Subject: Driverless forklift for freezer stores

We build warehouse trucks and sell them to cold-store operators. They struggle to staff rooms at −25 °C and ask us for a driverless forklift that stacks pallets by itself. We expect to sell 200 a year. It is a mid-priced product: cost matters, but a breakdown in the freezer costs the customer more.

The truck must lift 1,200 kg at a 500 mm load centre and set it down at 3.7 m, rising at 0.12 m/s. Stacks stand directly on the floor in lanes 1.2 m wide, and the loads leave only 50 mm free on each side. Some stand 40 mm off line, which the truck should correct without driving up again. Pallet pockets are clear from 25 to 100 mm above the floor. Doors are 2.3 m high, and the empty truck must turn within a 2.8 m circle.

It should drive at 1.5 m/s empty and 1 m/s laden, cross hollows 12 mm deep without losing drive, and start laden on a 4 % ramp. Floors can be frosted, and it must still stop short of people. It moves between freezer and dock, so expect condensation. It has to charge at our 24 V stations with nobody present.

Forks must interchange with ISO 2328 class 2A. Stability follows ISO 22915-2 and driverless safety ISO 3691-4.

We are a plate and welding shop with a small machine shop. We can pay for one or two simple tools, but not for hardened moulds or dies. Our assembly crane lifts 3 tonnes, and the finished truck must hang on it.

## Design

## What the lane and the door decide

The load leaves 50 mm beside it, so nothing wider than that can stand next to a pallet. The door limits the closed mast and the turning circle limits the body. Three load cases govern: the rated load at full height, a laden start on the ramp, and a stop on frost.

| Choice | Option | Result at the brief's limits |
|---|---|---|
| Carrying the load | Legs beside the pallet | An 85 mm wheel does not fit in 50 mm |
| | Mast that reaches out and back | Drawing the load centre over the axle takes 645 mm of travel; the rear would swing at 1,180 + 645 = 1,825 mm, against 1,400 |
| | **Counterweight** | Chosen: only forks enter the stack |
| Mast | Two stages | (3,700 − 80)/2 + 657 mm of overlap and ends = 2,467 mm closed, too high for the door |
| | **Three stages** | 1,350 mm each, 2,007 mm closed |
| Drive | Motors at the load wheels | Only 71 mm lies between mast and side plate; the motor is 160 mm across |
| | **One steered wheel at the rear** | Chosen, at a price in grip |

## Balancing 1,200 kg

The load centre lies 645 mm ahead of the load axle: 1,200 × 0.645 = 774 kg·m. About 980 kg of steel slabs, centred some 0.8 m behind the axle, balance that. Battery, frame and drive are the reserve. I estimate that the laden truck at full height tips at a slope of about 6 % with the mast bent; ISO 22915-2 asks for 4 %.

The pieces add up to about 2,600 kg, and I use that figure for grip and braking.

## Three stages from two rams

Two rams push the middle stage. Two pairs of leaf chains double and triple the motion, so the forks rise 4,050 mm to 4,130 mm.

- **Force needed:** (3 × 1,420 + 2 × 100 + 155) kg × 9.81 = 45 kN, with estimated stage masses.
- **Force available:** two 45 mm bores at 18 MPa give 57 kN.
- **Rod:** 35 mm thick and 1,548 mm free at full lift, it buckles at about 64 kN and carries 23 kN.
- **Chains:** the lower pair carries (2 × 1,420 + 100) × 9.81/2 = 14.4 kN each, against a catalogue breaking load of 75 kN.
- **Power:** 45 kN × 0.04 m/s = 1.8 kW, from a 3 kW pump.

Rails are S355 channel, 114 mm deep, nested at 45 mm. Sealed rollers guide each stage, with shimmed acetal plugs taking side play. Poppet valves hold the load without power.

## Keeping one wheel on the floor

Two casters and two load wheels support the truck, so a rigid drive wheel could hang over a hollow. Mine sits on four parallel links under two springs: 2 × 34 mm × 63 N/mm + 1.4 kN of its own weight = 5.7 kN. In a 12 mm hollow it keeps 4.2 kN. Hollow screw adjusters restore this as the tyre wears, up to 12 mm.

The 2 kW motor peaks at 17.7 N·m. Through 24:1 at 94 % that is 400 N·m, or 3.5 kN at the tyre. The laden 4 % ramp takes 1.5 kN, plus about 0.7 kN of rolling resistance.

At 3,000 rpm a new tyre runs at 1.5 m/s, but one worn by 12 mm only at 1.35 m/s. It needs 3,000 × 115/103 = 3,350 rpm, so the motor is bought for 3,400. Whoever resets the adjusters also sets the tyre's new radius in the controllers, which hold the truck to 1.5 m/s.

For steering, turning the tyre on the spot takes roughly 0.7 × 5.7 kN × 25 mm = 100 N·m. The 400 W servo gives 228 N·m through 40:1 and a 100:20 gear pair. A four-point slewing bearing, 286 mm across, carries the unit. Steering runs to ±90°, so the truck turns about the middle of its load axle.

## Tilt, shift and forks

- **Tilt** goes 2° forward and 4° back. The load's moment about the pivot is 1,200 × 9.81 × 0.743 = 8.7 kN·m; two cylinders give 34 kN·m.
- **Side shift** moves the fork plate ±50 mm on acetal liners. Sliding friction is about 60 kN × 0.15 = 9 kN, and the cylinder gives 26.5 kN. Its rod end floats, so worn liners put no weight on it.
- **Forks** are bought to class 2A. Lowered, the blade lies between 40 and 80 mm above the floor.

## What a plate shop can make 200 times

| Pieces | Material | Process and what it asks |
|---|---|---|
| Side plates, bulkhead, deck, legs | S355, 19 mm | Laser cut; flat outlines, welded |
| Counterweights | S235, 76 to 152 mm | Flame cut slabs, bolted down |
| Mast rails | S355 channel | Sawn; stub holes reamed |
| Mast foot and ties | S355, 32 to 76 mm | Flame cut; weld bevels on the foot and the middle ties |
| Side panels, boxes | DC01, 1.9 mm | Laser cut and bent |
| Rear cover, hood | ABS, 3.5 mm | Vacuum formed, one simple tool each; 3° draft |
| Hubs, sheaves | C45 | Turned; sheave treads hardened |
| Gears, pins | 42CrMo4 | Turned, hobbed where toothed, hardened |
| Liners, runners, hose pulley | Acetal | Sawn or turned; runs without grease |

Bearing faces and pivot bores are cut after welding, because welding moves them. Motors, gearbox, cylinders, bearings, casters, tyres and sensors are bought.

## Frost, current and people

The 24 V, 280 Ah battery is heated. The control box and operator panel have gaskets and 20 W heaters against condensation. Contacts on the left panel charge the battery, which switches them on only when a pilot contact is made.

Two scanners watch the rear corners and a third looks out under the raised forks. They stop motion through the safety controller. Stop buttons and the bumper also open the contactor.

## Lines that follow a moving mast

Two shift hoses and two cables run through an energy chain to the middle stage, then over a pulley on the inner stage. Motor leads hang in a slack loop, since the motor turns with the wheel. The tower's cables run inside its tube.

## Building it and getting back in

Weld and paint the frame; fit wheels and casters. Lift the drive unit in from below, pin its links and stack the counterweights. Nest the mast on the bench, crane it in and pin it. Forks, control box, tower, battery and covers follow.

The battery slides out to the right. Four outside screws release the rear cover for the fuses. Link screws come out through ways in the side plates and weights.

The slabs' lifting threads lie under the covers, so the finished truck has four lifting points of its own. They are tapped bosses, welded into the side plates 350 and 690 mm behind the load axle, and they stand out through the side panels. I estimate the centre of gravity at 0.52 m, midway between them; a rear that brought the truck to 3 tonnes would move it to about 0.57 m. For lifting, M20 swivel rings replace the screw plugs. They must be rated for 2 t of sideways pull: should only two carry, each takes 1.5 t at the crane's limit. The chains hang from a beam 1 m long, which keeps them off the panels.

## Check against the brief

- **1,200 kg at 500 mm, ISO 22915-2:** force met; stability to be tested.
- **3.7 m:** met, 4.13 m.
- **0.12 m/s lift:** power met, 1.8 of 3 kW before losses. The flow isn't shown: the pack must be ordered for 2 × 1,590 mm² × 40 mm/s = 7.6 l/min, with oil that still flows at −25 °C.
- **1.2 m lane:** met, 1,020 mm over the hub caps.
- **40 mm correction:** travel met, 50 mm; whether the other 10 mm covers the truck's own error is to be tested.
- **Pockets:** met, 40 to 80 mm.
- **2.3 m door:** met, about 2.01 m.
- **2.8 m circle:** met, 2.54 m with the forks fully shifted.
- **Speed:** 1.5 m/s met to within 3 % down to the tyre's wear limit. Laden 1 m/s is met: rolling takes 0.7 kN × 1 m/s = 0.7 kW of the motor's 2 kW. Neither speed holds with low forks leading, which block their scanner, or with forks above 0.5 m: both hold the truck to 0.3 m/s. Runs need the forks trailing, or raised clear of the scanner's view but below 0.5 m.
- **12 mm hollows:** met, 15 mm of rebound, as long as the adjusters are reset after every 3 mm of tyre wear.
- **4 % ramp:** met on dry concrete, where a friction of 2.2/5.7 = 0.39 is enough, missed on frost. At a friction of 0.3 the tyre passes 1.7 kN of the 2.2 kN needed. A truck at the crane's full 3 tonnes would need 2.2 × 4,200/3,800 = 2.4 kN, so the wheel must press with at least 2.4/0.3 = 8 kN. That takes stronger springs and more rear counterweight, to be worked out within those 3 tonnes once the friction has been measured on frost.
- **Stopping on frost:** missed down a 4 % ramp, to be tested on the level. Only the drive wheel brakes: 1.7 kN on 3,800 kg needs 1.1 m from 1 m/s, and on the empty 2,600 kg it needs 1.7 m from 1.5 m/s. Scanner fields must cover this, plus the distance rolled before the brake bites. Down a frosted 4 % ramp the laden truck's own 1.5 kN leaves almost no braking. Both load wheels need spring-applied brakes, sized to stop the truck there without tipping it; room for them may cost width. Until then ramps must be kept free of frost. Pressing the wheel harder without the heavier rear would lift the casters of the laden truck.
- **−25 °C and condensation:** to be tested. The S355 must first be specified in a grade with proven toughness at −25 °C; the model names none yet.
- **Unattended 24 V charging:** provided; to be tested at a station. Running time per charge is also open.
- **Class 2A forks:** met, 407 mm plate with its lower edge 76 mm above the blade's underside.
- **ISO 3691-4:** not met until the load-wheel brakes are in; then to be tested. The lanes leave 90 mm beside the truck, under the standard's 0.5 m for people, so customers must be asked to set them up as hazard zones.
- **3 t crane:** mass met by estimate as drawn, but open with the heavier rear and the load-wheel brakes. The beam and its chains count towards the 3 tonnes. Lifting points are provided; slinging the whole truck is to be tested.
- **Tooling:** met, two forming tools.
- **Few breakdowns:** not shown. The life of chains, welds and load tyres, which carry about 1.6 t each, has to be worked out.
- **Mid price:** not costed; bought parts and shop hours at 200 a year must be added up before release.

The model that follows doesn't have the load-wheel brakes or the heavier rear with its stronger springs yet. Both hold up its release.

design.py (build123d, millimetres) builds the pieces and their assembly, and ends with product, the parts list, where each made piece names the folder of its shop programs. Its other words: bodies: what moves as one, the first standing still; joins: how the copies of a body hold; joints: a tree, each at 0 in the pose drawn; stops: copies that meet at the end of a range; loops: pins that close a linkage; couples: gears, screws, belts and cables; rolls: how it runs on the floor; springs: their two ends; cables: drawn only; order: each copy with the way it comes from, and how far; show: about six seconds of the product at work; along: threaded on before the wire is fixed; carries: the load of its use; yearly: how many are made in a year; spec: the ratings, loads, sizes and flows of such a product; drives: what moves each axis; tools: tool points with their payload; unit: two parts of one bought reducer or screw. Part 1 of 6:

FILE: design.py
"""Driverless counterbalanced stacker for cold stores: 1200 kg at 500 mm, three-stage mast, 24 V.

x runs from the forks to the rear, x = 0 at the load axle, z = 0 on the floor; left is -y.
"""
import functools
import math

from build123d import *


# Stock plate
T2, T3, T5, T6, T10, T13, T19 = 1.9, 3.04, 4.76, 6.35, 9.53, 12.7, 19.05
T32, T51, T76, T102, T152 = 31.75, 50.8, 76.2, 101.6, 152.4
PITCH = {3: 0.5, 4: 0.7, 5: 0.8, 6: 1, 8: 1.25, 10: 1.5, 12: 1.75, 16: 2, 20: 2.5}
CLEAR = {3: 3.4, 4: 4.5, 5: 5.5, 6: 6.6, 8: 9, 10: 11, 12: 13.5, 16: 17.5, 20: 22}
PRESS, TYRE_PRESS, PLAY = 0.06, 0.09, 0.05
BUSH_D, BUSH_L = 23, 15  # ISO 3547 wrapped bushes of the links and tilt eyes

# Frame
FRAME_IN, FRAME_Z, FRAME_REAR, FRAME_TOP = 396, 62, 885, 965
FRAME_NOSE = -50  # behind the load wheel; the backrest passes it with the mast tilted forward
FRAME_OUT = FRAME_IN + T19
LEG_OUT = FRAME_OUT + T19
WALL_X, BULKHEAD_X, BULKHEAD_TOP = 345, 600, 1000
WALL_BACK, BULKHEAD_BACK = WALL_X + T10, BULKHEAD_X + T19
BAY_X = 478  # middle of the battery bay
DECK_Z, DECK_REAR, WELL_HALF, WELL_REAR = 180, 1100, 184, 1040
DECK_TOP = DECK_Z + T19
WEIGHT_ZS = [DECK_TOP + T102 + k * T152 for k in range(5)]  # where the slabs meet
WEIGHT_TOP, WEIGHT_FRONT, WEIGHT_HALF = WEIGHT_ZS[2], 630, 390
TIE_RODS = [(690, 290), (690, -290), (990, 250), (990, -250)]
LIFTING_THREADS = [(825, -280), (825, 280), (1050, 0)]  # the first one also takes a rod of the top slabs
LIFT_POINTS, LIFT_BOSS_D = [(350, 860), (690, 860)], 60  # the finished truck hangs by these, on each side
TRAY_Z = FRAME_Z + T19 + 2 * T76
TRAY_BOLTS = [(BAY_X, 250), (BAY_X, -250)]
TRAY_TOP, TRAY_HALF, RUNNER_X, RUNNER_SCREW_YS = TRAY_Z + T13, 390, 93, (-300, 0, 300)
BATTERY_Z, BATTERY_H, BATTERY_W, BATTERY_HALF, BATTERY_LUG = TRAY_TOP + T6, 460, 216, 350, 372
SHELF_Z, ENTRY_Z = 765, 885
SKIRT_Z, SKIRT_TOP, SKIRT_HALF, SKIRT_REAR, SKIRT_R = 97, 293, 425, 1126, 226
HATCH_Z, HATCH_SCREWS = 196, [(y, z) for y in (-150, 150) for z in (122, 270)]
BUMPER_Z, BUMPER_FRONT, BUMPER_REAR, BUMPER_R = 47, 300, 1138, 55
BUMPER_SCREW_Z, BUMPER_SIDE_SCREW, BUMPER_REAR_SCREWS, BUMPER_LEAD = 68, 930, (-280, 0, 280), -200
SCANNER_X, SCANNER_Y, SCANNER_TURN, SCANNER_SCREW = 1075, 372, 36, 26
FORK_SCANNER_X, FORK_SCANNER_Z = 30, FRAME_Z + T19

# Wheels
LOAD_R, LOAD_W, LOAD_Y, LOAD_HUB_D = 105, 85, 420, 170
LOAD_BEARINGS = (7, 47)  # from the wheel's inner face
AXLE_SPIGOT, AXLE_BEVEL = 45, 8
CASTER_X, CASTER_Y, CASTER_R, CASTER_TRAIL, CASTER_SCREW = 820, 275, 65, 35, (52.5, 70)
CASTER_Z, CASTER_W, CASTER_TWIN, CASTER_PLATE = DECK_Z - T2, 55, 33.5, (-70, 70, -87.5, 87.5)
STEER_X, DRIVE_R, DRIVE_W, DRIVE_HUB_D, WHEEL_PCD = 860, 115, 75, 180, 90

# Drive and steering unit
MODULE, RING_TEETH, PINION_TEETH, STEER_RATIO, BEVEL_RATIO, HELICAL_RATIO = 3, 100, 20, 40, 8, 3
PINION_X = STEER_X - MODULE * (RING_TEETH + PINION_TEETH) / 2
HEAD_Z, GEAR_Z, GEAR_W, NECK_D, MOTOR_Z, MOTOR_H, BRAKE_H = 240, 268, 30, 150, 372, 284, 45
STACK_Z, STACK_L, MOTOR_BOLT_L = 35, 212, 300
STACK_TOP = STACK_Z + STACK_L
SLEW_Z, SLEW_TOP, SLEW_OUTER_PCD, SLEW_INNER_PCD, MOTOR_PCD, BRAKE_PCD = GEAR_Z + GEAR_W, 337, 260, 190, 132, 94
FACING, FACING_D = 1, 286  # the slewing bearing's face and the way of the home flag, cut into the welded seat
SEAT_Z = SLEW_TOP - FACING
SEAT_TOP = SEAT_Z + T19
HEAD_SCREWS = [(x, y) for x in (-95, 95) for y in (-30, 30)]
REDUCER_H, REDUCER_SCREW, SERVO_H, SERVO_PCD = 110, 36, 130, 70
HOME_TURN, FLAG_H, REDUCER_SEAT = 330, 5, 60.04
SPLASH_DROP, SPLASH_POSTS = 80, [(x, s * y) for s in (-1, 1) for x, y in ((125, 140), (-160, 75))]
STOP_PCD, STOP_TURN, STOP_POST_D, STOP_BEVEL, STOP_LUG_SCREWS = 336, 103, 24, 5, [(126, -22), (126, 22)]  # the turret stops at 94 degrees
LINK_X, LINK_L, LINK_ZS, LINK_Y, LINK_W, LINK_PIN, LINK_PILOT = 655, 220, (420, 420 + T152), 115, 60, 20, 10
LINK_MID, LINK_TIE_X, LINK_TIE_D, KEY_WAY, BUMP, REBOUND = LINK_Y + T32 + LINK_PIN / 2, 750, 38.1, 36, 10, 15
SPRING_X, SPRING_Y, SPRING_D, SPRING_WIRE, SPRING_COILS, SPRING_FREE, SPRING_L, LUG_Z = 662, 82, 58, 9, 9, 174, 140, 506
SPRING_TOP = SEAT_TOP + SPRING_L
ADJUSTER_D, ADJUSTER_PITCH, ADJUSTER_BORE, ADJUSTER_SPIGOT, ADJUSTER_FLANGE, ADJUSTER_NECK, ADJUSTER_H, ADJUSTER_FLATS = 30, 1.5, 17, 5, 6, 50, 60, 24

# Mast
RAIL_D, RAIL_B, RAIL_T, RAIL_X = 114.3, 41.275, 12.7, 25
RAIL_BACK, RAIL_MID = RAIL_X + RAIL_D, RAIL_X + RAIL_D / 2
OUTER_Y, NEST = 325, 45
MIDDLE_Y, INNER_Y, CHEEK_Y = OUTER_Y - NEST, OUTER_Y - 2 * NEST, OUTER_Y - 3 * NEST
OUTER_Z, OUTER_L, MIDDLE_L, INNER_L, STROKE, RAISED = 70, 1830, 1880, 1875, 1350, 480
MIDDLE_Z, INNER_Z, FORK_Z = 110 + RAISED, 100 + 2 * RAISED, 80 + 3 * RAISED
MIDDLE_ROLLERS, INNER_ROLLERS, CARRIAGE_ROLLERS, ROLLER_D, STUB_D = (50, 400), (70, 500), (60, 480), 88.4, 25
ROLLER_SEAT, ROLLER_W, ROLLER_BORE, STUB_L, SIDE_PLAY, OVERRUN = 3, 27, 35, 24, 0.2, 20
BAND_Z, CROWN_Z, MIDDLE_TIE_ZS, INNER_FOOT_Z, INNER_TOP = 1665, 2420, (600, 2150), 1095, INNER_Z + INNER_L
FOOT_BEVEL, TIE_BEVEL = 12, 10  # weld bevels of the mast foot and the middle ties
PIVOT_X, PIVOT_Z, PIVOT_D, PIVOT_PCD = 98, 240, 35, 58
RAM_X, RAM_Y, RAM_D, RAM_EAR, RAM_Z = 178, 294, 57, 46, OUTER_Z + T32
RAM_SHIM, ROLLER_SHIM, PIVOT_SHIM = 2, 1, 3  # each is chosen to suit the welded mast
TILT_Z, TILT_FRONT, TILT_REAR, TILT_AHEAD, TILT_BACK, TILT_PORTS = 880, 235, 560, 2, 4, (385, 495)
TILT_Y, CLEVIS_W, TILT_EYE = OUTER_Y + T19 / 2, 45, 28
SHEAVE_R, SHEAVE_W, SHEAVE_GAP, SHEAVE_PIN, CHAIN_D, CHAIN_GROOVE = 56, 36, 37, 25, 18, 29
LOW_SHEAVE, TOP_SHEAVE = (228, 212, 2350), (172, 138, 2850)
SHEAVE_BEARING_D, SHEAVE_INNER_W, SHEAVE_OUTER_W, PIN_PLAY = 47, 30, 29, 0.03  # SL04 5005
CIRCLIP_D, CIRCLIP_T = 49.5, 1.75  # DIN 472
KEEPER_R, STAGE_STOP_SCREWS = 20, [(213, 0), (237, 0)]
HOSE_D, PULLEY_W, PULLEY_GAP, HOSE_WAY = 12, 46, 47, 32  # DN6 hose
HOSE_Y = TOP_SHEAVE[1] - SHEAVE_GAP / 2 - T13 - PULLEY_GAP / 2
CARRIER_X, CARRIER_TOP, CARRIER_W, CARRIER_H, CARRIER_R, CARRIER_PITCH, CARRIER_LINKS = 223, 2085, 50, 28, 63, 33, 12
JUNCTION_Y, JUNCTION_H, BRACKET_H, BRACKET_SCREW, BRACKET_EAR, TONGUE_H = HOSE_Y - 2 * CARRIER_R, 30, 20, 14, 22, 24
JUNCTION_Z, JUNCTION_SCREWS = BAND_Z - JUNCTION_H, [(300, JUNCTION_Y - 18), (300, JUNCTION_Y + 8)]
ENCODER_AT, LEVEL_AT, SENSOR_WAY, WIRE_AT = (295, -70), (295, -146), (297, -114), (285, -70)
FORK_ENCODER_AT, FORK_ENCODER_H = (90, -88), 105

# Carriage and forks: ISO 2328 class 2A; heights are from the forks' upper face
FORK_X, FORK_L, FORK_T, FORK_W, FORK_Y, FORK_H = -145, 1070, 40, 100, 274, 485
FORK_PITCH, FORK_TIP, FORK_TAPER, FORK_LEAD_Z, LIP_T, LIP_H, LIP_ANGLE = 100, 24, 620, 240, 16, 13, 20
STRIP_W, STRIP_START, REBATE, GROOVE_W, GROOVE_DEEP, GROOVE_OFFSET, GROOVE_R = 18, 26, 3.4, 5, 6, 4, 20
STRIP_HOLE, STRIP_SEAT, STRIP_SINK, STRIP_THREAD = 4.8, 8.5, 2.1, 10.5  # ISO 273 coarse holes, and seats for ISO 7380 M4 heads
STRIP_PLAY, STRIP_FLOAT = 0.3, 1.2  # beside the strip, and each way along the forged blade
FORK_LEAD_Y, TIP_Y, TIP_POCKET = REBATE + GROOVE_DEEP / 2 - FORK_W / 2, -25, (46, 130)
PLATE_X, PLATE_HALF, PLATE_Z, PLATE_H = FORK_X + FORK_T + 0.5, 335, 36, 407
PLATE_BACK = PLATE_X + T19
BAR_T, BAR_H, BACKING_ZS = 25.4, 76.2, (53, 353)
BACKING_MID, BACKING_BACK = PLATE_BACK + BAR_T / 2, PLATE_BACK + BAR_T
SLIDE_X, SLIDE_T, SLIDE_HALF, SLIDE_ZS = BACKING_BACK + 5.25, 31.75, 315, (85, 315)
CHEEK_SEAT, CHEEK_NOTCH_R, CHEEK_BEVEL = 42, 20, 8  # a slide bar's seat, the radius behind the upper one, and its weld bevel
LINER_SCREW_YS = (-42, 0, 42)  # between the hooks, which never run over them
SHIFT, SHIFT_X, SHIFT_Z, SHIFT_LUG_Y, SHIFT_SCREW, HOOK_Y, CHAIN_BAR_Z = 50, -20, 238, 293, 42, 188, 180
FLOAT_SLEEVE, FLOAT_X, FLOAT_Y, FLOAT_Z = 22, 2.5, 0.2, 5.5  # how far the shift rod's end is free each way in its lug
REST_X, REST_HALF, REST_ZS, REST_D, REST_R, REST_BARS = -134, 405, (395, 633, 840, 882), 15.875, 24, (-290, -145, 0, 145, 290)
POST_SCREW_ZS, EYE_Z = (70, 112, 370, 412), 325

# Tower
TOWER_X, TOWER_W, TOWER_TOP, TOWER_SCREW, TOWER_DOWEL = 735, 139.7, 1862, 84, 86
TOWER_Z = BULKHEAD_TOP + 2 * T13
TOWER_BACK, CAP_Z = TOWER_X + TOWER_W / 2, TOWER_TOP + T5
CAP_H, CAP_PCD, LIDAR_PCD, LAMP_Z, STOP_Z = 65, 160, 60, 1820, 1240
ANTENNA_AT, PROBE_AT = (115, 45), (128, 132)
CASE_Z, CASE_W, CASE_H, CASE_D = 1345, 250, 316, 55
CASE_SPACERS = [(y, z) for y in (-50, 50) for z in (-142, 142)]
SCREEN_Z, VISOR_Z, BUTTON_Z, BUTTON_YS = 0, 103, -105, (-70, 0, 70)
TOWER_COVER_W, TOWER_COVER_H, HAND_HOLE, HAND_HOLE_Z = 120, 220, 50, 1325
TOWER_COVER_Z = CASE_Z + (CASE_H - TOWER_COVER_H) / 2
TOWER_COVER_SCREWS = [(x, z) for x in (-48, 48) for z in (-98, 98)]

# Electrics and hydraulics
MOUNT_H, BOX_L, BOX_W, BOX_H = 15, 190, 470, 128
BOX_Z = SHELF_Z + T6 + MOUNT_H
BOX_FLOOR = BOX_Z + T2
BOX_POSTS = [(x, y) for x in (-75, 75) for y in (-215, 215)]
# place, size, half pitch of the two screws, and columns and rows of sockets
COMPUTER, SAFETY = ((0, -135), (140, 120, 60), 78, (8, 2)), ((0, -30), (140, 60, 70), 78, (8, 3))
CONVERTER, RADIO = ((-45, 60), (70, 70, 40), 43, (3, 2)), ((45, 60), (70, 70, 35), 43, (3, 2))
BOX_HEATER_AT, CASE_HEATER_AT, HEATER_W, HEATER_T = (0, 45), (-70, 60), 80, 1.5
BOARD_AT, BOARD_L, BOARD_W, BOARD_T, BOARD_LIFT = (0, 158), 124, 84, 1.6, 8
BOARD_HOLES = [(x, y) for x in (-57, 57) for y in (-37, 37)]
CONTROLLER_Y, CONTROLLER_Z, CONTROLLER_SCREWS = 115, 728, [(u, v) for u in (-65, 65) for v in (-90, 90)]
FUSE_AT, CONTACTOR_AT, SERVO_DRIVE_AT, SERVO_FUSE_AT = (-358, 780, 58), (-217, 690, 50), (-270, 920, 78), (-265, 845, 36)
PRECHARGE_AT = (-300, 664, 36)
ISOLATOR_AT, ISOLATOR_KNOB, ISOLATOR_SCREW, ISOLATOR_DEPTH, POLE_PITCH = (545, 793), 40, 36, 74, 34
# cable windows: y, z, half width, half height
MAST_WINDOW, SIGNAL_WINDOW, BATTERY_WINDOW, HOSE_WINDOW, WINDOW_R = (0, ENTRY_Z, 60, 20), (0, ENTRY_Z, 85, 22), (-285, 727, 35, 27), (265, 853, 36, 64), 15
PACK_X, PACK_Y, PACK_FEET = 825, 290, [(x, y) for x in (-137, 125) for y in (-75, 65)]
PACK_Z = WEIGHT_TOP + T13 + MOUNT_H
VALVE_PORT_YS, VALVE_PORT_ZS = (250, 280), (808, 838, 868, 898)
CLAMP_T, CLAMP_SCREWS = 14, [(226, z) for z in VALVE_PORT_ZS[2:]]

# Covers
PANEL_Y, PANEL_FRONT, PANEL_BOSSES = 438, 170, [(204, 940), (297, 940), (204, 330), (635, 285), (780, 900)]
CHARGE_AT, CHARGE_SCREWS, CHARGE_LEAD = (606, 439), [(u, v) for u in (-38, 38) for v in (-100, 100)], (-25, 60)
SIDE_SENSOR_AT, SIDE_SENSOR_TURN, SIDE_SENSOR_SCREW = (480, 615), 25, 28
RATING_AT, RATING_W, RATING_H, RATING_T = (242, 786), 88, 80, 0.76
COVER_HALF, COVER_WALL, COVER_DRAFT = 430, 3.5, 3
COVER_FOOT, COVER_SEAM, HOOD_RIM, SEAM_GAP = 295, 808, 975, 2
COVER_SCREW_Y, COVER_SCREW_Z, COVER_REAR, SLEEVE_HOLE = 170, 377, SKIRT_REAR + COVER_WALL, 8.5
HOOD_SCREW, SHARED_SCREW, FLANK_SCREW, BUFFER_H = (560, 997), (786, 1017), (830, 800), 14
# root x, z; crown x, z; corner depth and width; hollow depth, half width of its floor, width of its flank
COVER_ROWS = [
    (740, 250, COVER_REAR, 250, 232, 220, 0, 165, 35),
    (740, 340, COVER_REAR, 340, 232, 220, 0, 165, 35),
    (740, 420, COVER_REAR, 420, 232, 220, 0, 165, 35),
    (739, 465, 1128, 470, 231, 220, 0, 165, 35),
    (738, 495, 1125, 505, 229, 220, 15, 165, 35),
    (734, 630, 1096, 680, 206, 213, 12, 160, 40),
    (726, 780, 1050, 870, 172, 193, 3, 150, 70),
    (717, 860, 1012, 990, 148, 163, 0, 130, 120),
    (708, 890, 968, 1060, 108, 128, 16, 130, 140),
    (697, 905, 900, 1090, 62, 88, 36, 130, 140),
    (670, 912, 770, 1099, 34, 58, 38, 130, 140),
    (610, 910, 650, 1084, 28, 43, 24, 130, 140),
    (510, 900, 520, 1057, 24, 33, 8, 130, 140),
    (420, 890, 420, 1032, 22, 28, 0, 130, 140),
    (380, 886, 380, 1010, 22, 28, 0, 130, 140),
    (354, 884, 354, 980, 22, 28, 0, 130, 140),
    (330, 882, 330, 950, 22, 28, 0, 130, 140)]

CUT, SIDES = Mode.SUBTRACT, (-1, 1)
UP, DOWN, REAR, AHEAD, LEFT, RIGHT = (0, 0, 1), (0, 0, -1), (1, 0, 0), (-1, 0, 0), (0, -1, 0), (0, 1, 0)


# ---------------------------------------------------------------- sketch planes and features

def plan(z=0, x=0, y=0):
    """A sketch plane for (x, y) at height z; the point (x, y) is the piece's origin."""
    return Plane(origin=(-x, -y, z))


def side(y=0, x=0, z=0):
    """A sketch plane for (x, z) at y, facing -y; the point (x, z) is the piece's origin."""
    return Plane(origin=(-x, y, -z), x_dir=REAR, z_dir=LEFT)


def front(x=0, z=0):
    """A sketch plane for (y, z) at x, facing +x; height z is the piece's origin."""
    return Plane(origin=(x, 0, -z), x_dir=RIGHT, z_dir=REAR)


def outline(plane, corners):
    """A sketch through corners (u, v) or (u, v, radius)."""
    with BuildSketch(plane) as sketch:
        Polygon(*[c[:2] for c in corners], align=None)
        for u, v, *radius in corners:
            if radius and radius[0]:
                fillet(sketch.vertices().sort_by_distance((u, v, 0))[0], radius[0])
    return sketch.sketch


def oblong(u0, u1, v0, v1, r=0):
    return [(u0, v0, r), (u1, v0, r), (u1, v1, r), (u0, v1, r)]


def mirrored(half, axis=1):
    """An outline from its half and that half's mirror image."""
    return half + [tuple(-c if k == axis else c for k, c in enumerate(corner)) for corner in half[::-1]]


def bent(path, thick, radius):
    """The section of a sheet whose outside follows path, with square bends to the left."""
    ways = [(Vector(*b) - Vector(*a)).normalized() for a, b in zip(path, path[1:])]
    lefts = [Vector(-w.Y, w.X) * thick for w in ways]
    shifts = [lefts[0], *(a + b for a, b in zip(lefts, lefts[1:])), lefts[-1]]
    bends = [0 < k < len(path) - 1 for k in range(len(path))]
    inside = [(p[0] + s.X, p[1] + s.Y, radius * b) for p, s, b in zip(path, shifts, bends)]
    return [(*p, (radius + thick) * b) for p, b in zip(path, bends)] + inside[::-1]


def circle_of(pcd, count, start=0, centre=(0, 0)):
    turns = [math.radians(start + 360 * k / count) for k in range(count)]
    return [(centre[0] + pcd / 2 * math.cos(t), centre[1] + pcd / 2 * math.sin(t)) for t in turns]


def pad(plane, corners, thick, mode=Mode.ADD):
    extrude(outline(plane, corners), amount=thick, dir=plane.z_dir, mode=mode)


def block(x0, x1, y0, y1, z0, z1, r=0, mode=Mode.ADD):
    pad(plan(z0), oblong(x0, x1, y0, y1, r), z1 - z0, mode)


def bosses(plane, spots, d, length, mode=Mode.ADD):
    with BuildSketch(plane) as sketch:
        with Locations(*spots):
            Circle(d / 2)
    extrude(sketch.sketch, amount=length, dir=plane.z_dir, mode=mode)


def holes(plane, spots, d, length):
    bosses(plane, spots, d, length, CUT)


def weld_bevel(part, plane, seam, size):
    """Bevels the edges between the corners (u, v) of seam at 45 degrees."""
    middles = [plane.from_local_coords((Vector(a) + Vector(b)) / 2) for a, b in zip(seam, seam[1:])]
    chamfer([part.edges().sort_by_distance(middle)[0] for middle in middles], size)


def turned(profile, origin=(0, 0, 0), way=UP, mode=Mode.ADD):
    """Revolves a profile of (radius, height) about the axis from origin along way."""
    frame = Plane(origin=origin, z_dir=way)
    section = Plane(origin=origin, x_dir=frame.x_dir, z_dir=-frame.y_dir)
    revolve(outline(section, profile), Axis(origin, way), mode=mode)


def sleeve(outside, bore, z0, z1, edge=0.5):
    """The profile of a ring or pin with lead-in chamfers."""
    r, b = outside / 2, bore / 2
    inside = [(b + edge, z1), (b, z1 - edge), (b, z0 + edge), (b + edge, z0)] if bore else [(0, z1), (0, z0)]
    return [(r - edge, z0), (r, z0 + edge), (r, z1 - edge), (r - edge, z1), *inside]


def blind_thread(origin, way, d, deep, floor=None):
    """A tapped hole, drilled to floor, or three pitches deeper than its thread."""
    core, floor = round(d - PITCH[d] + 0.01, 1) / 2, floor or deep + 3 * PITCH[d]
    turned([(0, 0), (d / 2, 0), (d / 2, deep), (core, deep), (core, floor), (0, floor + core / math.tan(math.radians(59)))], origin, way, CUT)


def grease_way(head, outlet):
    """The seat of a DIN 71412 M6 nipple in a pin's head, and the way from it to the middle of the bush."""
    blind_thread((0, 0, head), DOWN, 6, 8, head - outlet + 3)
    holes(side(), [(0, outlet)], 3, 20)


def window(place):
    y, z, across, up = place
    return oblong(y - across, y + across, z - up, z + up, WINDOW_R)


def countersunk(origin, way, d, length):
    """A clearance hole with the seat of an ISO 10642 head."""
    r, head = CLEAR[d] / 2, 1.12 * d
    turned([(0, 0), (head, 0), (r, head - r), (r, length), (0, length)], origin, way, CUT)


def tray(length, width, high):
    """A sheet tray with four bent sides, its floor on z = 0."""
    # The corners are drawn as folded; the shop seam welds them shut
    knee = 2 * T2
    for plane, span, across in ((side, length / 2, width / 2), (front, width / 2, length / 2)):
        start = 1 if plane is side else -1
        pad(plane(start * (across - knee - 0.5)), bent([(-span, high), (-span, 0), (span, 0), (span, high)], T2, T2), 2 * (across - knee - 0.5))
        for s in SIDES:
            pad(plane(start * (across - T2 - 0.2)), oblong(*sorted((s * span, s * (span - T2))), knee + 2, high), 2 * (across - T2 - 0.2))


def gear_outline(plane, teeth):
    """Involute teeth of 20 degrees with 0.1 of backlash; one tooth stands on +x."""
    pitch, angle = MODULE * teeth / 2, math.radians(20)
    base, root, tip = pitch * math.cos(angle), pitch - 1.25 * MODULE, pitch + MODULE
    involute = lambda r: math.tan(a := math.acos(base / r)) - a
    half = lambda r: (math.pi * MODULE / 2 - 0.1) / (2 * pitch) + involute(pitch) - involute(max(r, base))
    polar = lambda r, t: (r * math.cos(t), r * math.sin(t))
    radii = [max(root, base) + (tip - max(root, base)) * k / 4 for k in range(5)]
    with BuildSketch(plane) as sketch:
        with BuildLine():
            for k in range(teeth):
                t, step = 2 * math.pi * k / teeth, 2 * math.pi / teeth
                for s in SIDES:
                    Spline(*[polar(r, t + s * half(r)) for r in radii])
                    if root < base:
                        Line(polar(root, t + s * half(root)), polar(base, t + s * half(base)))
                ThreePointArc(*[polar(tip, t + s * half(tip)) for s in (-1, 0, 1)])
                ThreePointArc(polar(root, t + half(root)), polar(root, t + step / 2), polar(root, t + step - half(root)))
        make_face()
    return sketch.sketch


# ---------------------------------------------------------------- the blue skin

def row_at(s):
    """The cover's row at s, on curves that pass through COVER_ROWS and never overshoot them."""
    rows = COVER_ROWS
    steps = [math.dist(a[2:4], b[2:4]) for a, b in zip(rows, rows[1:])]
    rates = [[(v - u) / h for u, v in zip(a, b)] for a, b, h in zip(rows, rows[1:], steps)]
    slopes = [rates[0], *([2 * p * q / (p + q) if p * q > 0 else 0 for p, q in zip(a, b)] for a, b in zip(rates, rates[1:])), rates[-1]]
    k = max(0, min(int(s), len(steps) - 1))
    t, h = s - k, steps[k]
    return [(1 + 2 * t) * (1 - t) ** 2 * a + t * (1 - t) ** 2 * h * p + t * t * (3 - 2 * t) * b + t * t * (t - 1) * h * q
            for a, b, p, q in zip(rows[k], rows[k + 1], slopes[k], slopes[k + 1])]


def skin_point(row, t):
    """A point of a row: t runs from the middle (0) over floor, flank (1 to 2), shoulder and corner (3 to 4) to the root (5)."""
    rx, rz, cx, cz, deep, wide, hollow, floor, flank = row
    high, lean = math.dist((rx, rz), (cx, cz)), math.tan(math.radians(COVER_DRAFT))
    if t <= 3:
        k, marks = min(int(t), 2), (0, floor, floor + flank, COVER_HALF - wide)
        y = marks[k] + (marks[k + 1] - marks[k]) * (t - k)
        drop = hollow * (1 + math.cos(math.pi * min(max(t - 1, 0), 1))) / 2
    elif t <= 4:
        drop = deep * (1 - math.cos((t - 3) * math.pi / 2))
        y = COVER_HALF - (wide - deep * lean) * (1 - math.sin((t - 3) * math.pi / 2)) - (deep - drop) * lean
    else:
        drop = deep + (high - deep) * (t - 4)
        y = COVER_HALF + (drop - deep) * lean
    return Vector(cx + (rx - cx) * drop / high, y, cz + (rz - cz) * drop / high)


@functools.cache
def skin(wall):
    """The body under the blue covers, lofted through its rows; with wall, the room inside them."""
    sections = []
    for k in range(3 * len(COVER_ROWS) - 2):
        before, row, after = (row_at(k / 3 + step) for step in (-0.01, 0, 0.01))
        square = Vector(row[2] - row[0], 0, row[3] - row[1]).cross(Vector(RIGHT)).normalized()

        def sunk(t):
            out = (skin_point(row, t + 0.001) - skin_point(row, t - 0.001)).cross(skin_point(after, t) - skin_point(before, t)).normalized()
            flat = out - square * out.dot(square)
            return skin_point(row, t) - flat * (wall / flat.dot(flat))

        right = [[sunk(t + j / n) for j in range(n + 1)] for t, n in ((1, 6), (2, 1), (3, 8), (4, 1))]
        left = [[Vector(p.X, -p.Y, p.Z) for p in run[::-1]] for run in right[::-1]]
        runs = [*left, [left[-1][-1], right[0][0]], *right, [right[-1][-1], left[0][0]]]
        sections.append(Wire([Edge.make_spline(run, parameters=list(range(len(run)))) for run in runs]))
    return Solid.make_loft(sections)


@functools.cache
def flank_y(spot):
    """How far out the covers' side lies at (x, z)."""
    return max(p.Y for face in skin(0).faces() for p, _ in face.find_intersection_points(Axis((spot[0], 0, spot[1]), RIGHT)))


# ---------------------------------------------------------------- covers

def make_rear_cover():
    """It draws off to the rear for the fuses; its four screws are reached from outside, with the side panels in place."""
    with BuildPart() as part:
        with Locations((-COVER_SEAM, 0, -COVER_FOOT)):
            add(skin(0))
        block(0, 400, -500, 500, 0, 900, mode=Mode.INTERSECT)
        with Locations((-COVER_SEAM, 0, -COVER_FOOT)):
            add(skin(COVER_WALL), mode=CUT)
        holes(front(300, COVER_FOOT), [(s * COVER_SCREW_Y, COVER_SCREW_Z) for s in SIDES], SLEEVE_HOLE, 30)
        holes(side(450, COVER_SEAM, COVER_FOOT), [FLANK_SCREW], CLEAR[6], 900)
    return part.part


HOOD_NOTCH, HOOD_NOTCH_R = TOWER_W / 2 + 3, 8


def make_hood():
    # It lifts off the battery bay
    with BuildPart() as part:
        with Locations((-COVER_SEAM, 0, -HOOD_RIM)):
            add(skin(0))
        block(-500, -SEAM_GAP, -500, 500, 0, 200, mode=Mode.INTERSECT)
        with Locations((-COVER_SEAM, 0, -HOOD_RIM)):
            add(skin(COVER_WALL), mode=CUT)
        pad(plan(0, COVER_SEAM), oblong(TOWER_X - HOOD_NOTCH, COVER_SEAM + 20, -HOOD_NOTCH, HOOD_NOTCH, HOOD_NOTCH_R), 200, CUT)
        holes(side(450, COVER_SEAM, HOOD_RIM), [HOOD_SCREW, SHARED_SCREW], CLEAR[6], 900)
    return part.part


SIDE_SENSOR_HOLES = circle_of(2 * SIDE_SENSOR_SCREW, 2, SIDE_SENSOR_TURN, SIDE_SENSOR_AT)
CHARGE_HOLES = [(CHARGE_AT[0] + u, CHARGE_AT[1] + v) for u, v in CHARGE_SCREWS]
CHARGE_EXIT = (CHARGE_AT[0] + CHARGE_LEAD[0], CHARGE_AT[1] + CHARGE_LEAD[1])
CHARGE_GROMMET = 32


def side_panel(charging):
    """The left panel: its inner face on y = 0, its front edge folded in."""
    face, knee = side(0, PANEL_FRONT, SKIRT_TOP), PANEL_FRONT + 2 * T2
    with BuildPart() as part:
        pad(face, [(knee, 278), (226, 264, 35), (238, 206, 6), (945, 263, 8), (945, 296, 3), (914, 298, 26), (912, 647, 1500),
                   (894, 909, 600), (872, 1074, 90), (730, 1069, 600), (520, 1035, 1500), (343, 1000, 40), (knee, 1000)], T2)
        pad(plan(7), bent([(0, 21), (0, -T2), (2 * T2 + 1, -T2)], T2, T2), 680)
        holes(face, [*PANEL_BOSSES, SHARED_SCREW, FLANK_SCREW], CLEAR[6], T2)
        holes(face, SIDE_SENSOR_HOLES, CLEAR[5], T2)
        holes(face, [SIDE_SENSOR_AT], 14, T2)
        holes(face, LIFT_POINTS, LIFT_BOSS_D + 4, T2)
        if charging:
            holes(face, CHARGE_HOLES, 5.4, T2)
            holes(face, [CHARGE_EXIT], CHARGE_GROMMET, T2)
        else:
            holes(face, [ISOLATOR_AT], ISOLATOR_KNOB + 4, T2)
    return part.part


def make_left_panel():
    return side_panel(True)


def make_right_panel():
    with BuildPart() as part:
        mirror(side_panel(False), about=Plane.XZ)
    return part.part


def make_rating_plate():
    with BuildPart() as part:
        block(-RATING_W / 2, RATING_W / 2, -RATING_H / 2, RATING_H / 2, 0, RATING_T, 3)
    return part.part


def make_skirt():
    """Rolled round the rear corners, with a bay for each scanner and two tabs for the cover."""
    centre, flat = SKIRT_REAR - SKIRT_R, SKIRT_HALF - SKIRT_R
    path = [(FRAME_REAR, -SKIRT_HALF), (SKIRT_REAR, -SKIRT_HALF), (SKIRT_REAR, SKIRT_HALF), (FRAME_REAR, SKIRT_HALF)]
    back = front(-T6, SKIRT_Z)
    with BuildPart() as part:
        pad(plan(0, SKIRT_REAR), bent(path, T6, SKIRT_R - T6), SKIRT_TOP - SKIRT_Z)
        for s in SIDES:
            rays = [(centre + 300 * math.cos(math.radians(a)), s * (flat + 300 * math.sin(math.radians(a)))) for a in (24, 66)]
            pad(plan(0, SKIRT_REAR), [(centre, s * flat), *rays], 105, CUT)
            y = s * COVER_SCREW_Y
            pad(back, [(y - 20, SKIRT_TOP), (y + 20, SKIRT_TOP), (y + 20, COVER_SCREW_Z + 18, 10), (y - 20, COVER_SCREW_Z + 18, 10)], T6)
        pad(back, oblong(-132, 132, 128, 264, 10), T6, CUT)
        holes(back, [*HATCH_SCREWS, *((s * COVER_SCREW_Y, COVER_SCREW_Z) for s in SIDES)], 6, T6)
    return part.part


BAY_CORNER, BAY_LEG, BAY_HOLE, BAY_HOLE_Z = 82, 120, 42, 160


def make_scanner_bay():
    """Closes the skirt behind a scanner; its origin is its outer corner."""
    with BuildPart() as part:
        pad(plan(), bent([(0, BAY_LEG), (0, 0), (BAY_LEG, 0)], T2, T2), DECK_Z - SKIRT_Z)
        holes(side(T2, 0, SKIRT_Z), [(BAY_HOLE, BAY_HOLE_Z)], 10, T2)
        holes(front(0, SKIRT_Z), [(BAY_HOLE, BAY_HOLE_Z)], 10, T2)
    return part.part


def make_hatch():
    with BuildPart() as part:
        pad(front(0, HATCH_Z), oblong(-165, 165, HATCH_Z - 91, HATCH_Z + 91, 6), T3)
        holes(front(0, HATCH_Z), HATCH_SCREWS, CLEAR[6], T3)
    return part.part


# ---------------------------------------------------------------- frame

PIVOT_SCREWS = circle_of(PIVOT_PCD, 3, 90, (PIVOT_X, PIVOT_Z))
ISOLATOR_HOLES = circle_of(2 * ISOLATOR_SCREW, 2, 0, ISOLATOR_AT)


def make_side_plate():
    face = side(T19 / 2, 0, LOAD_R)
    with BuildPart() as part:
        pad(face, [(FRAME_NOSE, FRAME_Z, 32), (FRAME_REAR, FRAME_Z), (FRAME_REAR, FRAME_TOP, 30), (820, 1040, 20), (545, 1020, 20), (400, FRAME_TOP, 40),
                   (176, FRAME_TOP, 15), (176, 296, 25), (50, 296, 45), (FRAME_NOSE, 150, 40)], T19)
        pad(face, oblong(BAY_X - 118, BAY_X + 118, TRAY_TOP - 4, 752, 10), T19, CUT)  # the battery slides out here
        holes(face, [(BAY_X + s * 155, 340) for s in SIDES], 20, T19)  # the changing trolley hooks in here
        for z in LINK_ZS:  # ways for the link screws and their key
            holes(face, [(LINK_X, z)], KEY_WAY, T19)
            pad(face, oblong(LINK_X + LINK_L - KEY_WAY / 2, FRAME_REAR + 20, z - KEY_WAY / 2, z + KEY_WAY / 2, 15), T19, CUT)
        holes(face, [(x, TILT_Z) for x in (TILT_FRONT, TILT_REAR)], 42, T19)  # ways for the tilt screws
        holes(face, [ISOLATOR_AT], ISOLATOR_KNOB + 2, T19)
        holes(face, ISOLATOR_HOLES, CLEAR[6], T19)
        holes(face, [(0, LOAD_R), *LIFT_POINTS], AXLE_SPIGOT, T19)
        holes(face, [(PIVOT_X, PIVOT_Z)], PIVOT_D, T19)
        holes(face, PIVOT_SCREWS, 8, T19)
        holes(face, [HOOD_SCREW, SHARED_SCREW, FLANK_SCREW], 6, T19)
    return part.part


def make_leg_plate():
    with BuildPart() as part:
        pad(side(T19 / 2, BAY_X, FRAME_Z), [(135, FRAME_Z), (880, FRAME_Z), (880, 266, 5), (150, 207, 10), (135, 185, 10)], T19)
    return part.part


def make_wheel_guard():
    with BuildPart() as part:
        pad(front(), oblong(-42, 42, 0, 120, 3), T10)
    return part.part


def make_front_wall():
    face = front(0, FRAME_Z)
    with BuildPart() as part:
        pad(face, mirrored([(FRAME_IN, FRAME_Z), (FRAME_IN, 790), (240, 790, 15), (240, FRAME_TOP, 15)], 0), T10)
        pad(face, window(MAST_WINDOW), T10, CUT)
        holes(face, CLAMP_SCREWS, 6, T10)
    return part.part


def screw_pair(place, upright=True):
    y, z, half = place
    return [(y, z + s * half) if upright else (y + s * half, z) for s in SIDES]


CONTROLLER_HOLES = [(s * CONTROLLER_Y + u, CONTROLLER_Z + v) for s in SIDES for u, v in CONTROLLER_SCREWS]
SWITCHGEAR_HOLES = [*screw_pair(FUSE_AT), *screw_pair(CONTACTOR_AT), *screw_pair(SERVO_DRIVE_AT, False), *screw_pair(SERVO_FUSE_AT, False), *screw_pair(PRECHARGE_AT, False)]


def make_bulkhead():
    face = front(0, FRAME_Z)
    with BuildPart() as part:
        pad(face, oblong(-FRAME_IN, FRAME_IN, FRAME_Z, BULKHEAD_TOP), T19)
        for place in (SIGNAL_WINDOW, BATTERY_WINDOW, HOSE_WINDOW):
            pad(face, window(place), T19, CUT)
        holes(face, CONTROLLER_HOLES + SWITCHGEAR_HOLES, 6, T19)
    return part.part


def make_floor_plate():
    with BuildPart() as part:
        pad(plan(0, BAY_X), oblong(WALL_BACK, BULKHEAD_X, -FRAME_IN, FRAME_IN), T19)
        holes(plan(0, BAY_X), TRAY_BOLTS, 12, T19)
    return part.part


def make_control_shelf():
    with BuildPart() as part:
        pad(plan(0, BAY_X), oblong(WALL_BACK, BULKHEAD_X, -238, 238), T6)
        holes(plan(), BOX_POSTS, 6, T6)
    return part.part


CASTER_PATTERN = [(a * CASTER_SCREW[0], b * CASTER_SCREW[1]) for a in SIDES for b in SIDES]
CASTER_HOLES = [(CASTER_X + x, s * CASTER_Y + y) for s in SIDES for x, y in CASTER_PATTERN]


def make_deck():
    face = plan(0, STEER_X)
    with BuildPart() as part:
        pad(face, mirrored([(DECK_REAR, 250, 20), (950, FRAME_IN, 20), (BULKHEAD_BACK, FRAME_IN), (BULKHEAD_BACK, WELL_HALF), (WELL_REAR, WELL_HALF, 40)]), T19)
        holes(face, TIE_RODS, CLEAR[20], T19)
        holes(face, CASTER_HOLES, 10, T19)
    return part.part


def make_caster_shim():
    """As many go on top of each caster as make the welded frame stand on all four wheels."""
    with BuildPart() as part:
        block(*CASTER_PLATE, 0, T2, 12)
        holes(plan(), CASTER_PATTERN, CLEAR[10], T2)
    return part.part


FORK_SCANNER_HOLES = [(FORK_SCANNER_X, s * SCANNER_SCREW) for s in SIDES]


def make_scanner_beam():
    """Ties the side plates ahead of the mast, and carries the scanner that looks out under the raised forks."""
    face = plan(0, FORK_SCANNER_X)
    with BuildPart() as part:
        pad(face, mirrored([(70, 40, 15), (5, 40, 8), (5, FRAME_IN), (-25, FRAME_IN)]), T19)
        holes(face, FORK_SCANNER_HOLES, CLEAR[5], T19)
    return part.part


SCANNER_HOLES = [p for s in SIDES for p in circle_of(2 * SCANNER_SCREW, 2, s * SCANNER_TURN + 90, (SCANNER_X, s * SCANNER_Y))]


def make_scanner_plate():
    face = plan(0, SCANNER_X)
    with BuildPart() as part:
        pad(face, mirrored([(BUMPER_REAR, LEG_OUT, BUMPER_R), (FRAME_REAR, LEG_OUT), (FRAME_REAR, FRAME_IN), (965, FRAME_IN, 20), (1035, 260, 40)]), T10)
        holes(face, SCANNER_HOLES, CLEAR[5], T10)
    return part.part


def make_bumper_rail():
    half, rear = LEG_OUT + T5, BUMPER_REAR + T5
    with BuildPart() as part:
        pad(plan(0, BUMPER_REAR), bent([(BUMPER_FRONT, -half), (rear, -half), (rear, half), (BUMPER_FRONT, half)], T5, BUMPER_R), SKIRT_Z - BUMPER_Z)
        holes(side(half, BUMPER_REAR, BUMPER_Z), [(BUMPER_SIDE_SCREW, BUMPER_SCREW_Z)], CLEAR[5], 2 * half)
        holes(front(0, BUMPER_Z), [(y, BUMPER_SCREW_Z) for y in BUMPER_REAR_SCREWS], CLEAR[5], T5)
        holes(front(0, BUMPER_Z), [(BUMPER_LEAD, BUMPER_SCREW_Z)], 14, T5)
    return part.part


LINK_RISE, LINK_MID_Z = (LINK_ZS[1] - LINK_ZS[0]) / 2, sum(LINK_ZS) / 2
RUN_OUT_D, RUN_OUT_W = 21, 2  # for the reamer, at the floor of each seat in a link bracket


def link_seats(zs):
    """Each shoulder screw stands in a close seat in the outer face, y = 0, with its thread behind."""
    holes(side(T32), [(0, z) for z in zs], 16, T32)
    holes(side(LINK_PILOT), [(0, z) for z in zs], LINK_PIN, LINK_PILOT)


def make_link_bracket():
    with BuildPart() as part:
        pad(side(T32, LINK_X), mirrored([(BULKHEAD_BACK, LINK_RISE + 35), (692, LINK_RISE + 35, 25)]), T32)
        link_seats((-LINK_RISE, LINK_RISE))
        holes(side(LINK_PILOT), [(0, s * LINK_RISE) for s in SIDES], RUN_OUT_D, RUN_OUT_W)
    return part.part


def make_spring_lug():
    with BuildPart() as part:
        pad(plan(0, SPRING_X), oblong(BULKHEAD_BACK, 692, -30, 30), T19)
        holes(plan(), [(0, 0)], ADJUSTER_D, T19)
    return part.part


TOWER_HOLES = [(a * TOWER_SCREW, b * TOWER_SCREW) for a in SIDES for b in SIDES]
DOWEL_HOLES = [(0, s * TOWER_DOWEL) for s in SIDES]


def make_tower_shelf():
    with BuildPart() as part:
        pad(plan(0, TOWER_X), mirrored([(845, 130, 20), (BULKHEAD_X + 6, 130)]), T13)
        holes(plan(), [(0, 0)], 110, T13)
        holes(plan(), TOWER_HOLES, 10, T13)
        holes(plan(), DOWEL_HOLES, 7.98, T13)
    return part.part


def make_shelf_gusset():
    with BuildPart() as part:
        pad(side(T13 / 2), [(0, 0), (0, -90), (15, -90), (210, -15), (210, 0)], T13)
    return part.part


def make_panel_boss():
    with BuildPart() as part:
        turned(sleeve(18, 6, 0, PANEL_Y - FRAME_OUT))
    return part.part


def make_tilt_boss():
    """The eye on the bulkhead for a tilt cylinder's rear clevis."""
    with BuildPart() as part:
        pad(side(T19 / 2), mirrored([(BULKHEAD_X - TILT_REAR, 50), (-TILT_EYE, TILT_EYE, 22)]), T19)
        holes(side(T19 / 2), [(0, 0)], BUSH_D, T19)
    return part.part


def make_front_counterweight():
    with BuildPart() as part:
        block(-108, 108, -382, 382, 0, T76, 20)
        holes(plan(0, BAY_X), TRAY_BOLTS, 18, T76)
    return part.part


RUNNER_IN, RUNNER_OUT, RUNNER_SLEEVE, RUNNER_SINK = BATTERY_W / 2 - 30, BATTERY_W / 2 + 1 + T6, 18, 11.2
RUNNER_FLOAT = 2.5  # each way in the runner's slots: acetal shrinks more in the cold than its steel tray
BATTERY_HOLES = [(a * RUNNER_X, b * BATTERY_LUG) for b in SIDES for a in SIDES]
RUNNER_HOLES = [(s * RUNNER_X, y) for s in SIDES for y in RUNNER_SCREW_YS]


def make_battery_tray():
    with BuildPart() as part:
        block(-116, 116, -TRAY_HALF, TRAY_HALF, 0, T13, 3)
        holes(plan(), BATTERY_HOLES, 10, T13)
        holes(plan(), RUNNER_HOLES, 5, T13)
        for x, y in TRAY_BOLTS:
            countersunk((x - BAY_X, y, T13), DOWN, 12, T13)
    return part.part


RUNNER_SECTION = [(RUNNER_IN, 0), (RUNNER_OUT, 0), (RUNNER_OUT, 20), (RUNNER_OUT - T6, 20), (RUNNER_OUT - T6, T6), (RUNNER_IN, T6)]


def make_battery_runner():
    """The battery slides on its floor, guided by its rim. The middle screw places it; the outer screws and the sleeves stand in slots."""
    with BuildPart() as part:
        pad(side(TRAY_HALF), RUNNER_SECTION, 2 * TRAY_HALF)
        countersunk((RUNNER_X, 0, T6), DOWN, 5, T6)
        for y, width, deep, taper in ((BATTERY_LUG, RUNNER_SLEEVE, T6, 0), (RUNNER_SCREW_YS[-1], CLEAR[5], T6, 0), (RUNNER_SCREW_YS[-1], RUNNER_SINK, (RUNNER_SINK - CLEAR[5]) / 2, 45)):
            with BuildSketch(plan(T6)):
                with Locations(*[(RUNNER_X, s * y) for s in SIDES]):
                    SlotCenterToCenter(2 * RUNNER_FLOAT, width, rotation=90)
            extrude(amount=-deep, taper=taper, mode=CUT)
    return part.part


ROD_HOLE, LIFTING_DEPTH = 24, 35  # for M20 tie rods and lifting eyes

def make_lower_counterweight():
    """One of a pair; the hatch opens between them onto the drive wheel."""
    face = plan(0, STEER_X)
    with BuildPart() as part:
        pad(face, [(WEIGHT_FRONT, WELL_HALF, 15), (WELL_REAR, WELL_HALF, 25), (WELL_REAR, 130, 10), (1114, 130, 10), (1114, WEIGHT_HALF, 220), (WEIGHT_FRONT, WEIGHT_HALF, 15)], T102)
        holes(face, [p for p in TIE_RODS if p[1] > 0], ROD_HOLE, T102)
        for z, way in ((0, UP), (T102, DOWN)):
            blind_thread((0, CASTER_Y, z), way, 20, LIFTING_DEPTH)
    return part.part


WAY_Z = LINK_ZS[0] - WEIGHT_ZS[0]


def make_rear_counterweight():
    face = plan(0, STEER_X)
    with BuildPart() as part:
        pad(face, mirrored([(1085, WEIGHT_HALF, 175), (WEIGHT_FRONT, WEIGHT_HALF, 15), (WEIGHT_FRONT, WELL_HALF, 15), (1018, WELL_HALF, 40)]), T152)
        holes(face, TIE_RODS, ROD_HOLE, T152)
        holes(side(WEIGHT_HALF, STEER_X), [(x, WAY_Z) for x in (LINK_X, LINK_X + LINK_L)], KEY_WAY, 2 * WEIGHT_HALF)  # the link screws come out through these
        for x, y in LIFTING_THREADS:
            blind_thread((x - STEER_X, y, T152), DOWN, 20, LIFTING_DEPTH)
    return part.part


TOP_RODS = [TIE_RODS[3], LIFTING_THREADS[0]]


def make_top_counterweight():
    """It fills the room beside the drive motor, opposite the power pack."""
    face = plan(0, STEER_X)
    with BuildPart() as part:
        pad(face, [(795, -378, 10), (1028, -378, 130), (1028, 165, 10), (915, 165, 10), (915, 110, 10), (978, 75, 80), (978, -75, 80), (915, -110, 10), (915, -172, 10), (795, -172, 10)], T152)
        holes(face, TOP_RODS, ROD_HOLE, T152)
        blind_thread((70, -180, T152), DOWN, 20, LIFTING_DEPTH)
    return part.part


def make_pump_tray():
    face = plan(0, PACK_X, PACK_Y)
    with BuildPart() as part:
        pad(face, [(WEIGHT_FRONT, 190, 10), (1025, 190, 10), (1025, 290, 20), (965, 378, 20), (WEIGHT_FRONT, 378, 10)], T13)
        holes(face, [p for p in TIE_RODS if p[1] > 0], CLEAR[20], T13)
        holes(plan(), PACK_FEET, 6, T13)
    return part.part


# ---------------------------------------------------------------- load wheels: 6208 bearings, KM8 locknut

AXLE_SEAT = LOAD_Y + LOAD_BEARINGS[0] - FRAME_IN
AXLE_NUT = LOAD_Y + LOAD_BEARINGS[1] + 18 - FRAME_IN
AXLE_L = AXLE_NUT + 11


def make_stub_axle():
    """Welded on both faces of the side plate: in the bevel at its end, and by a fillet round its shoulder."""
    r = (AXLE_SPIGOT - PLAY) / 2
    with BuildPart() as part:
        turned([(0, 0), (r - AXLE_BEVEL, 0), (r, AXLE_BEVEL), (r, T19), (28, T19), (28, AXLE_SEAT - 3), (25, AXLE_SEAT), (20.005, AXLE_SEAT),
                (20.005, AXLE_L - 1.5), (18.5, AXLE_L), (0, AXLE_L)])
    return part.part


LIFT_BOSS_L = PANEL_Y + T2 + 5 - FRAME_IN


def make_lifting_boss():
    """Welded into the side plate like a stub axle; it stands out through the side panel and takes an M20 swivel ring."""
    r, rim = (AXLE_SPIGOT - PLAY) / 2, LIFT_BOSS_D / 2
    with BuildPart() as part:
        turned([(0, 0), (r - AXLE_BEVEL, 0), (r, AXLE_BEVEL), (r, T19), (rim, T19), (rim, LIFT_BOSS_L - 1), (rim - 1, LIFT_BOSS_L), (0, LIFT_BOSS_L)])
        blind_thread((0, 0, LIFT_BOSS_L), DOWN, 20, 30)
    return part.part


def make_load_hub():
    inner, outer, r = LOAD_BEARINGS[0] + 18, LOAD_BEARINGS[1], (LOAD_HUB_D + TYRE_PRESS) / 2
    seat = 79.98 / 2  # N7 for a 6208 bearing
    with BuildPart() as part:
        turned([(41, 0), (r - 1, 0), (r, 1), (r, LOAD_W - 1), (r - 1, LOAD_W), (41, LOAD_W), (seat, LOAD_W - 1), (seat, outer), (36, outer), (36, inner), (seat, inner), (seat, 1)])
    return part.part


def make_bearing_spacer():
    with BuildPart() as part:
        turned(sleeve(49, 40.2, 0, LOAD_BEARINGS[1] - LOAD_BEARINGS[0] - 18))
    return part.part


def make_hub_cap():
    r = (80 + PRESS) / 2
    with BuildPart() as part:
        turned([(0, 5), (47, 5), (50, 2), (50, 1), (49, 0), (r, 0), (r, -9), (r - 1, -10), (35, -10), (35, 0), (0, 0)])
    return part.part


# ---------------------------------------------------------------- drive and steering unit

def make_drive_hub():
    r, w = (DRIVE_HUB_D + TYRE_PRESS) / 2, DRIVE_W / 2
    with BuildPart() as part:
        turned([(78, -w), (r - 1, -w), (r, 1 - w), (r, w - 1), (r - 1, w), (78, w), (76, 12), (25.5, 12), (25, 11.5), (25, -2), (76, -2)])
        holes(plan(-2), circle_of(WHEEL_PCD, 5), CLEAR[12], 14)
    return part.part


SLEW_BORE, SPIGOT_H = 224, 3
SPIGOT_D = SLEW_BORE - 0.04


def make_ring_gear():
    """Its bore centres the gearbox, and its spigot the slewing bearing."""
    with BuildPart() as part:
        extrude(gear_outline(plan(), RING_TEETH), amount=GEAR_W, dir=UP)
        turned([(0, GEAR_W), (SPIGOT_D / 2, GEAR_W), (SPIGOT_D / 2, GEAR_W + SPIGOT_H - 0.5), (SPIGOT_D / 2 - 0.5, GEAR_W + SPIGOT_H), (0, GEAR_W + SPIGOT_H)])
        turned([(0, 0), (NECK_D / 2 + 1, 0), (NECK_D / 2, 1), (NECK_D / 2, GEAR_W + SPIGOT_H), (0, GEAR_W + SPIGOT_H)], mode=CUT)
        holes(plan(), circle_of(SLEW_OUTER_PCD, 6, 30) + STOP_LUG_SCREWS, 8, GEAR_W)
        holes(plan(), HEAD_SCREWS, 10, GEAR_W + SPIGOT_H)
    return part.part


def make_stop_lug():
    """Under the ring gear; it meets a stop post just beyond each end of the steering range."""
    with BuildPart() as part:
        pad(plan(), mirrored([(114, 36, 5), (140, 36, 8), (150, 15, 8), (STOP_PCD / 2 + 6, 15, 3)]), T10)
        holes(plan(), STOP_LUG_SCREWS, CLEAR[8], T10)
    return part.part


STOP_POSTS = [circle_of(STOP_PCD, 1, s * STOP_TURN)[0] for s in SIDES]


def make_stop_post():
    """Welded on both faces of the seat plate: in the bevel at its end, and by a 4 mm fillet round its shoulder."""
    r, length = STOP_POST_D / 2, SEAT_Z - GEAR_Z + 9
    with BuildPart() as part:
        turned([(0, -T19), (8 - STOP_BEVEL, -T19), (8, STOP_BEVEL - T19), (8, 0), (r, 0), (r, length - 1), (r - 1, length), (0, length)])
    return part.part


PINION_W, PINION_BORE, KEY_W, KEY_TO = GEAR_W + 4, 19, 6, 12.3


def make_pinion():
    with BuildPart() as part:
        extrude(gear_outline(plan(), PINION_TEETH), amount=PINION_W, dir=UP)
        turned([(0, 0), (PINION_BORE / 2, 0), (PINION_BORE / 2, PINION_W - 0.5), (PINION_BORE / 2 + 0.5, PINION_W), (0, PINION_W)], mode=CUT)
        block(0, KEY_TO, -KEY_W / 2, KEY_W / 2, 0, PINION_W, mode=CUT)  # DIN 6885 keyway
    return part.part


REDUCER_HOLES = [(a * REDUCER_SCREW, b * REDUCER_SCREW) for a in SIDES for b in SIDES]
HOME_SWITCH = circle_of(SLEW_OUTER_PCD, 1, HOME_TURN)[0]  # over the one slewing screw that stands higher, when the wheel runs straight
SEAT_DOWELS, DOWEL_SEAT = circle_of(SLEW_INNER_PCD, 2, 30), 7.98


def make_seat_plate():
    face = plan(0, STEER_X)
    with BuildPart() as part:
        pad(face, mirrored([(1000, 155, 15), (930, 155, 30), (860, 180, 30), (785, 180, 30), (700, 112, 30), (628, 112, 10)]), T19)
        holes(plan(), [(0, 0)], NECK_D + 12, T19)
        holes(plan(), [(0, 0)], FACING_D, FACING)
        holes(plan(), circle_of(SLEW_INNER_PCD, 6), CLEAR[8], T19)
        holes(plan(), SEAT_DOWELS, DOWEL_SEAT, T19)
        holes(plan(), STOP_POSTS, 16.2, T19)
        holes(plan(), [HOME_SWITCH], 12, T19)
        holes(plan(), SPLASH_POSTS, 6, T19)
        holes(face, [(PINION_X, 0)], REDUCER_SEAT, T19)
        holes(plan(0, STEER_X - PINION_X), REDUCER_HOLES, 6, T19)
        holes(face, [(SPRING_X, s * SPRING_Y) for s in SIDES], 20.2, T19)
    return part.part


def make_splash_plate():
    """Half of the shield that keeps what the wheel throws up out of the steering gears."""
    with BuildPart() as part:
        pad(plan(), [(-230, 0.5), (157, 0.5), (157, 172, 55), (-230, 172, 10)], T2)
        holes(plan(), [(0, 0)], 276, T2)
        holes(plan(), SPLASH_POSTS[2:], CLEAR[6], T2)
    return part.part


def make_seat_cheek():
    with BuildPart() as part:
        pad(side(T32, 0, SEAT_TOP), mirrored([(60, SEAT_TOP), (32, LINK_ZS[1] + 32, 25)], 0), T32)
        link_seats([z - SEAT_TOP for z in LINK_ZS])
    return part.part


POST_STOP, POST_NUT, POST_THREAD, STOP_NUT_H = SPRING_L - ADJUSTER_SPIGOT - BUMP, SPRING_L + ADJUSTER_H + REBOUND, 45, 12
POST_L = POST_NUT + 33


def make_spring_post():
    """Guides a spring. Its shoulder is the bump stop; two nuts, locked on its long thread, set how far the wheel can drop."""
    with BuildPart() as part:
        turned([(0, -T19), (9, -T19), (10, 1 - T19), (10, 0), (15, 0), (15, POST_STOP - 1), (14, POST_STOP), (6, POST_STOP), (6, POST_L - 1.2), (4.8, POST_L), (0, POST_L)])
    return part.part


def adjuster_profile():
    r, b, rim, relief = ADJUSTER_D / 2, ADJUSTER_BORE / 2, SPRING_D / 2, ADJUSTER_FLANGE + 3
    spigot, neck = rim - SPRING_WIRE - 1, r - ADJUSTER_PITCH
    return [(b + 0.5, -ADJUSTER_SPIGOT), (spigot - 1, -ADJUSTER_SPIGOT), (spigot, 1 - ADJUSTER_SPIGOT), (spigot, 0), (rim, 0), (rim, ADJUSTER_FLANGE - 1), (rim - 1, ADJUSTER_FLANGE),
            (neck, ADJUSTER_FLANGE), (neck, relief), (r, relief), (r, ADJUSTER_NECK - ADJUSTER_PITCH), (neck, ADJUSTER_NECK), (neck, ADJUSTER_H - 0.5), (neck - 0.5, ADJUSTER_H),
            (b + 0.5, ADJUSTER_H), (b, ADJUSTER_H - 0.5), (b, 0.5 - ADJUSTER_SPIGOT)]


def make_spring_adjuster():
    """A hollow screw in the lug, which is the spring's seat and both stops. It sets the wheel's load, and is screwed down by what the tyre has worn, 12 at most."""
    with BuildPart() as part:
        turned(adjuster_profile())
        for s in SIDES:
            block(-ADJUSTER_D, ADJUSTER_D, *sorted((s * ADJUSTER_FLATS / 2, s * ADJUSTER_D)), ADJUSTER_NECK, ADJUSTER_H, mode=CUT)
    return part.part


def make_spring():
    with BuildPart() as part:
        bosses(plan(), [(0, 0)], SPRING_D, SPRING_L)
        holes(plan(), [(0, 0)], SPRING_D - 2 * SPRING_WIRE, SPRING_L)
    return part.part
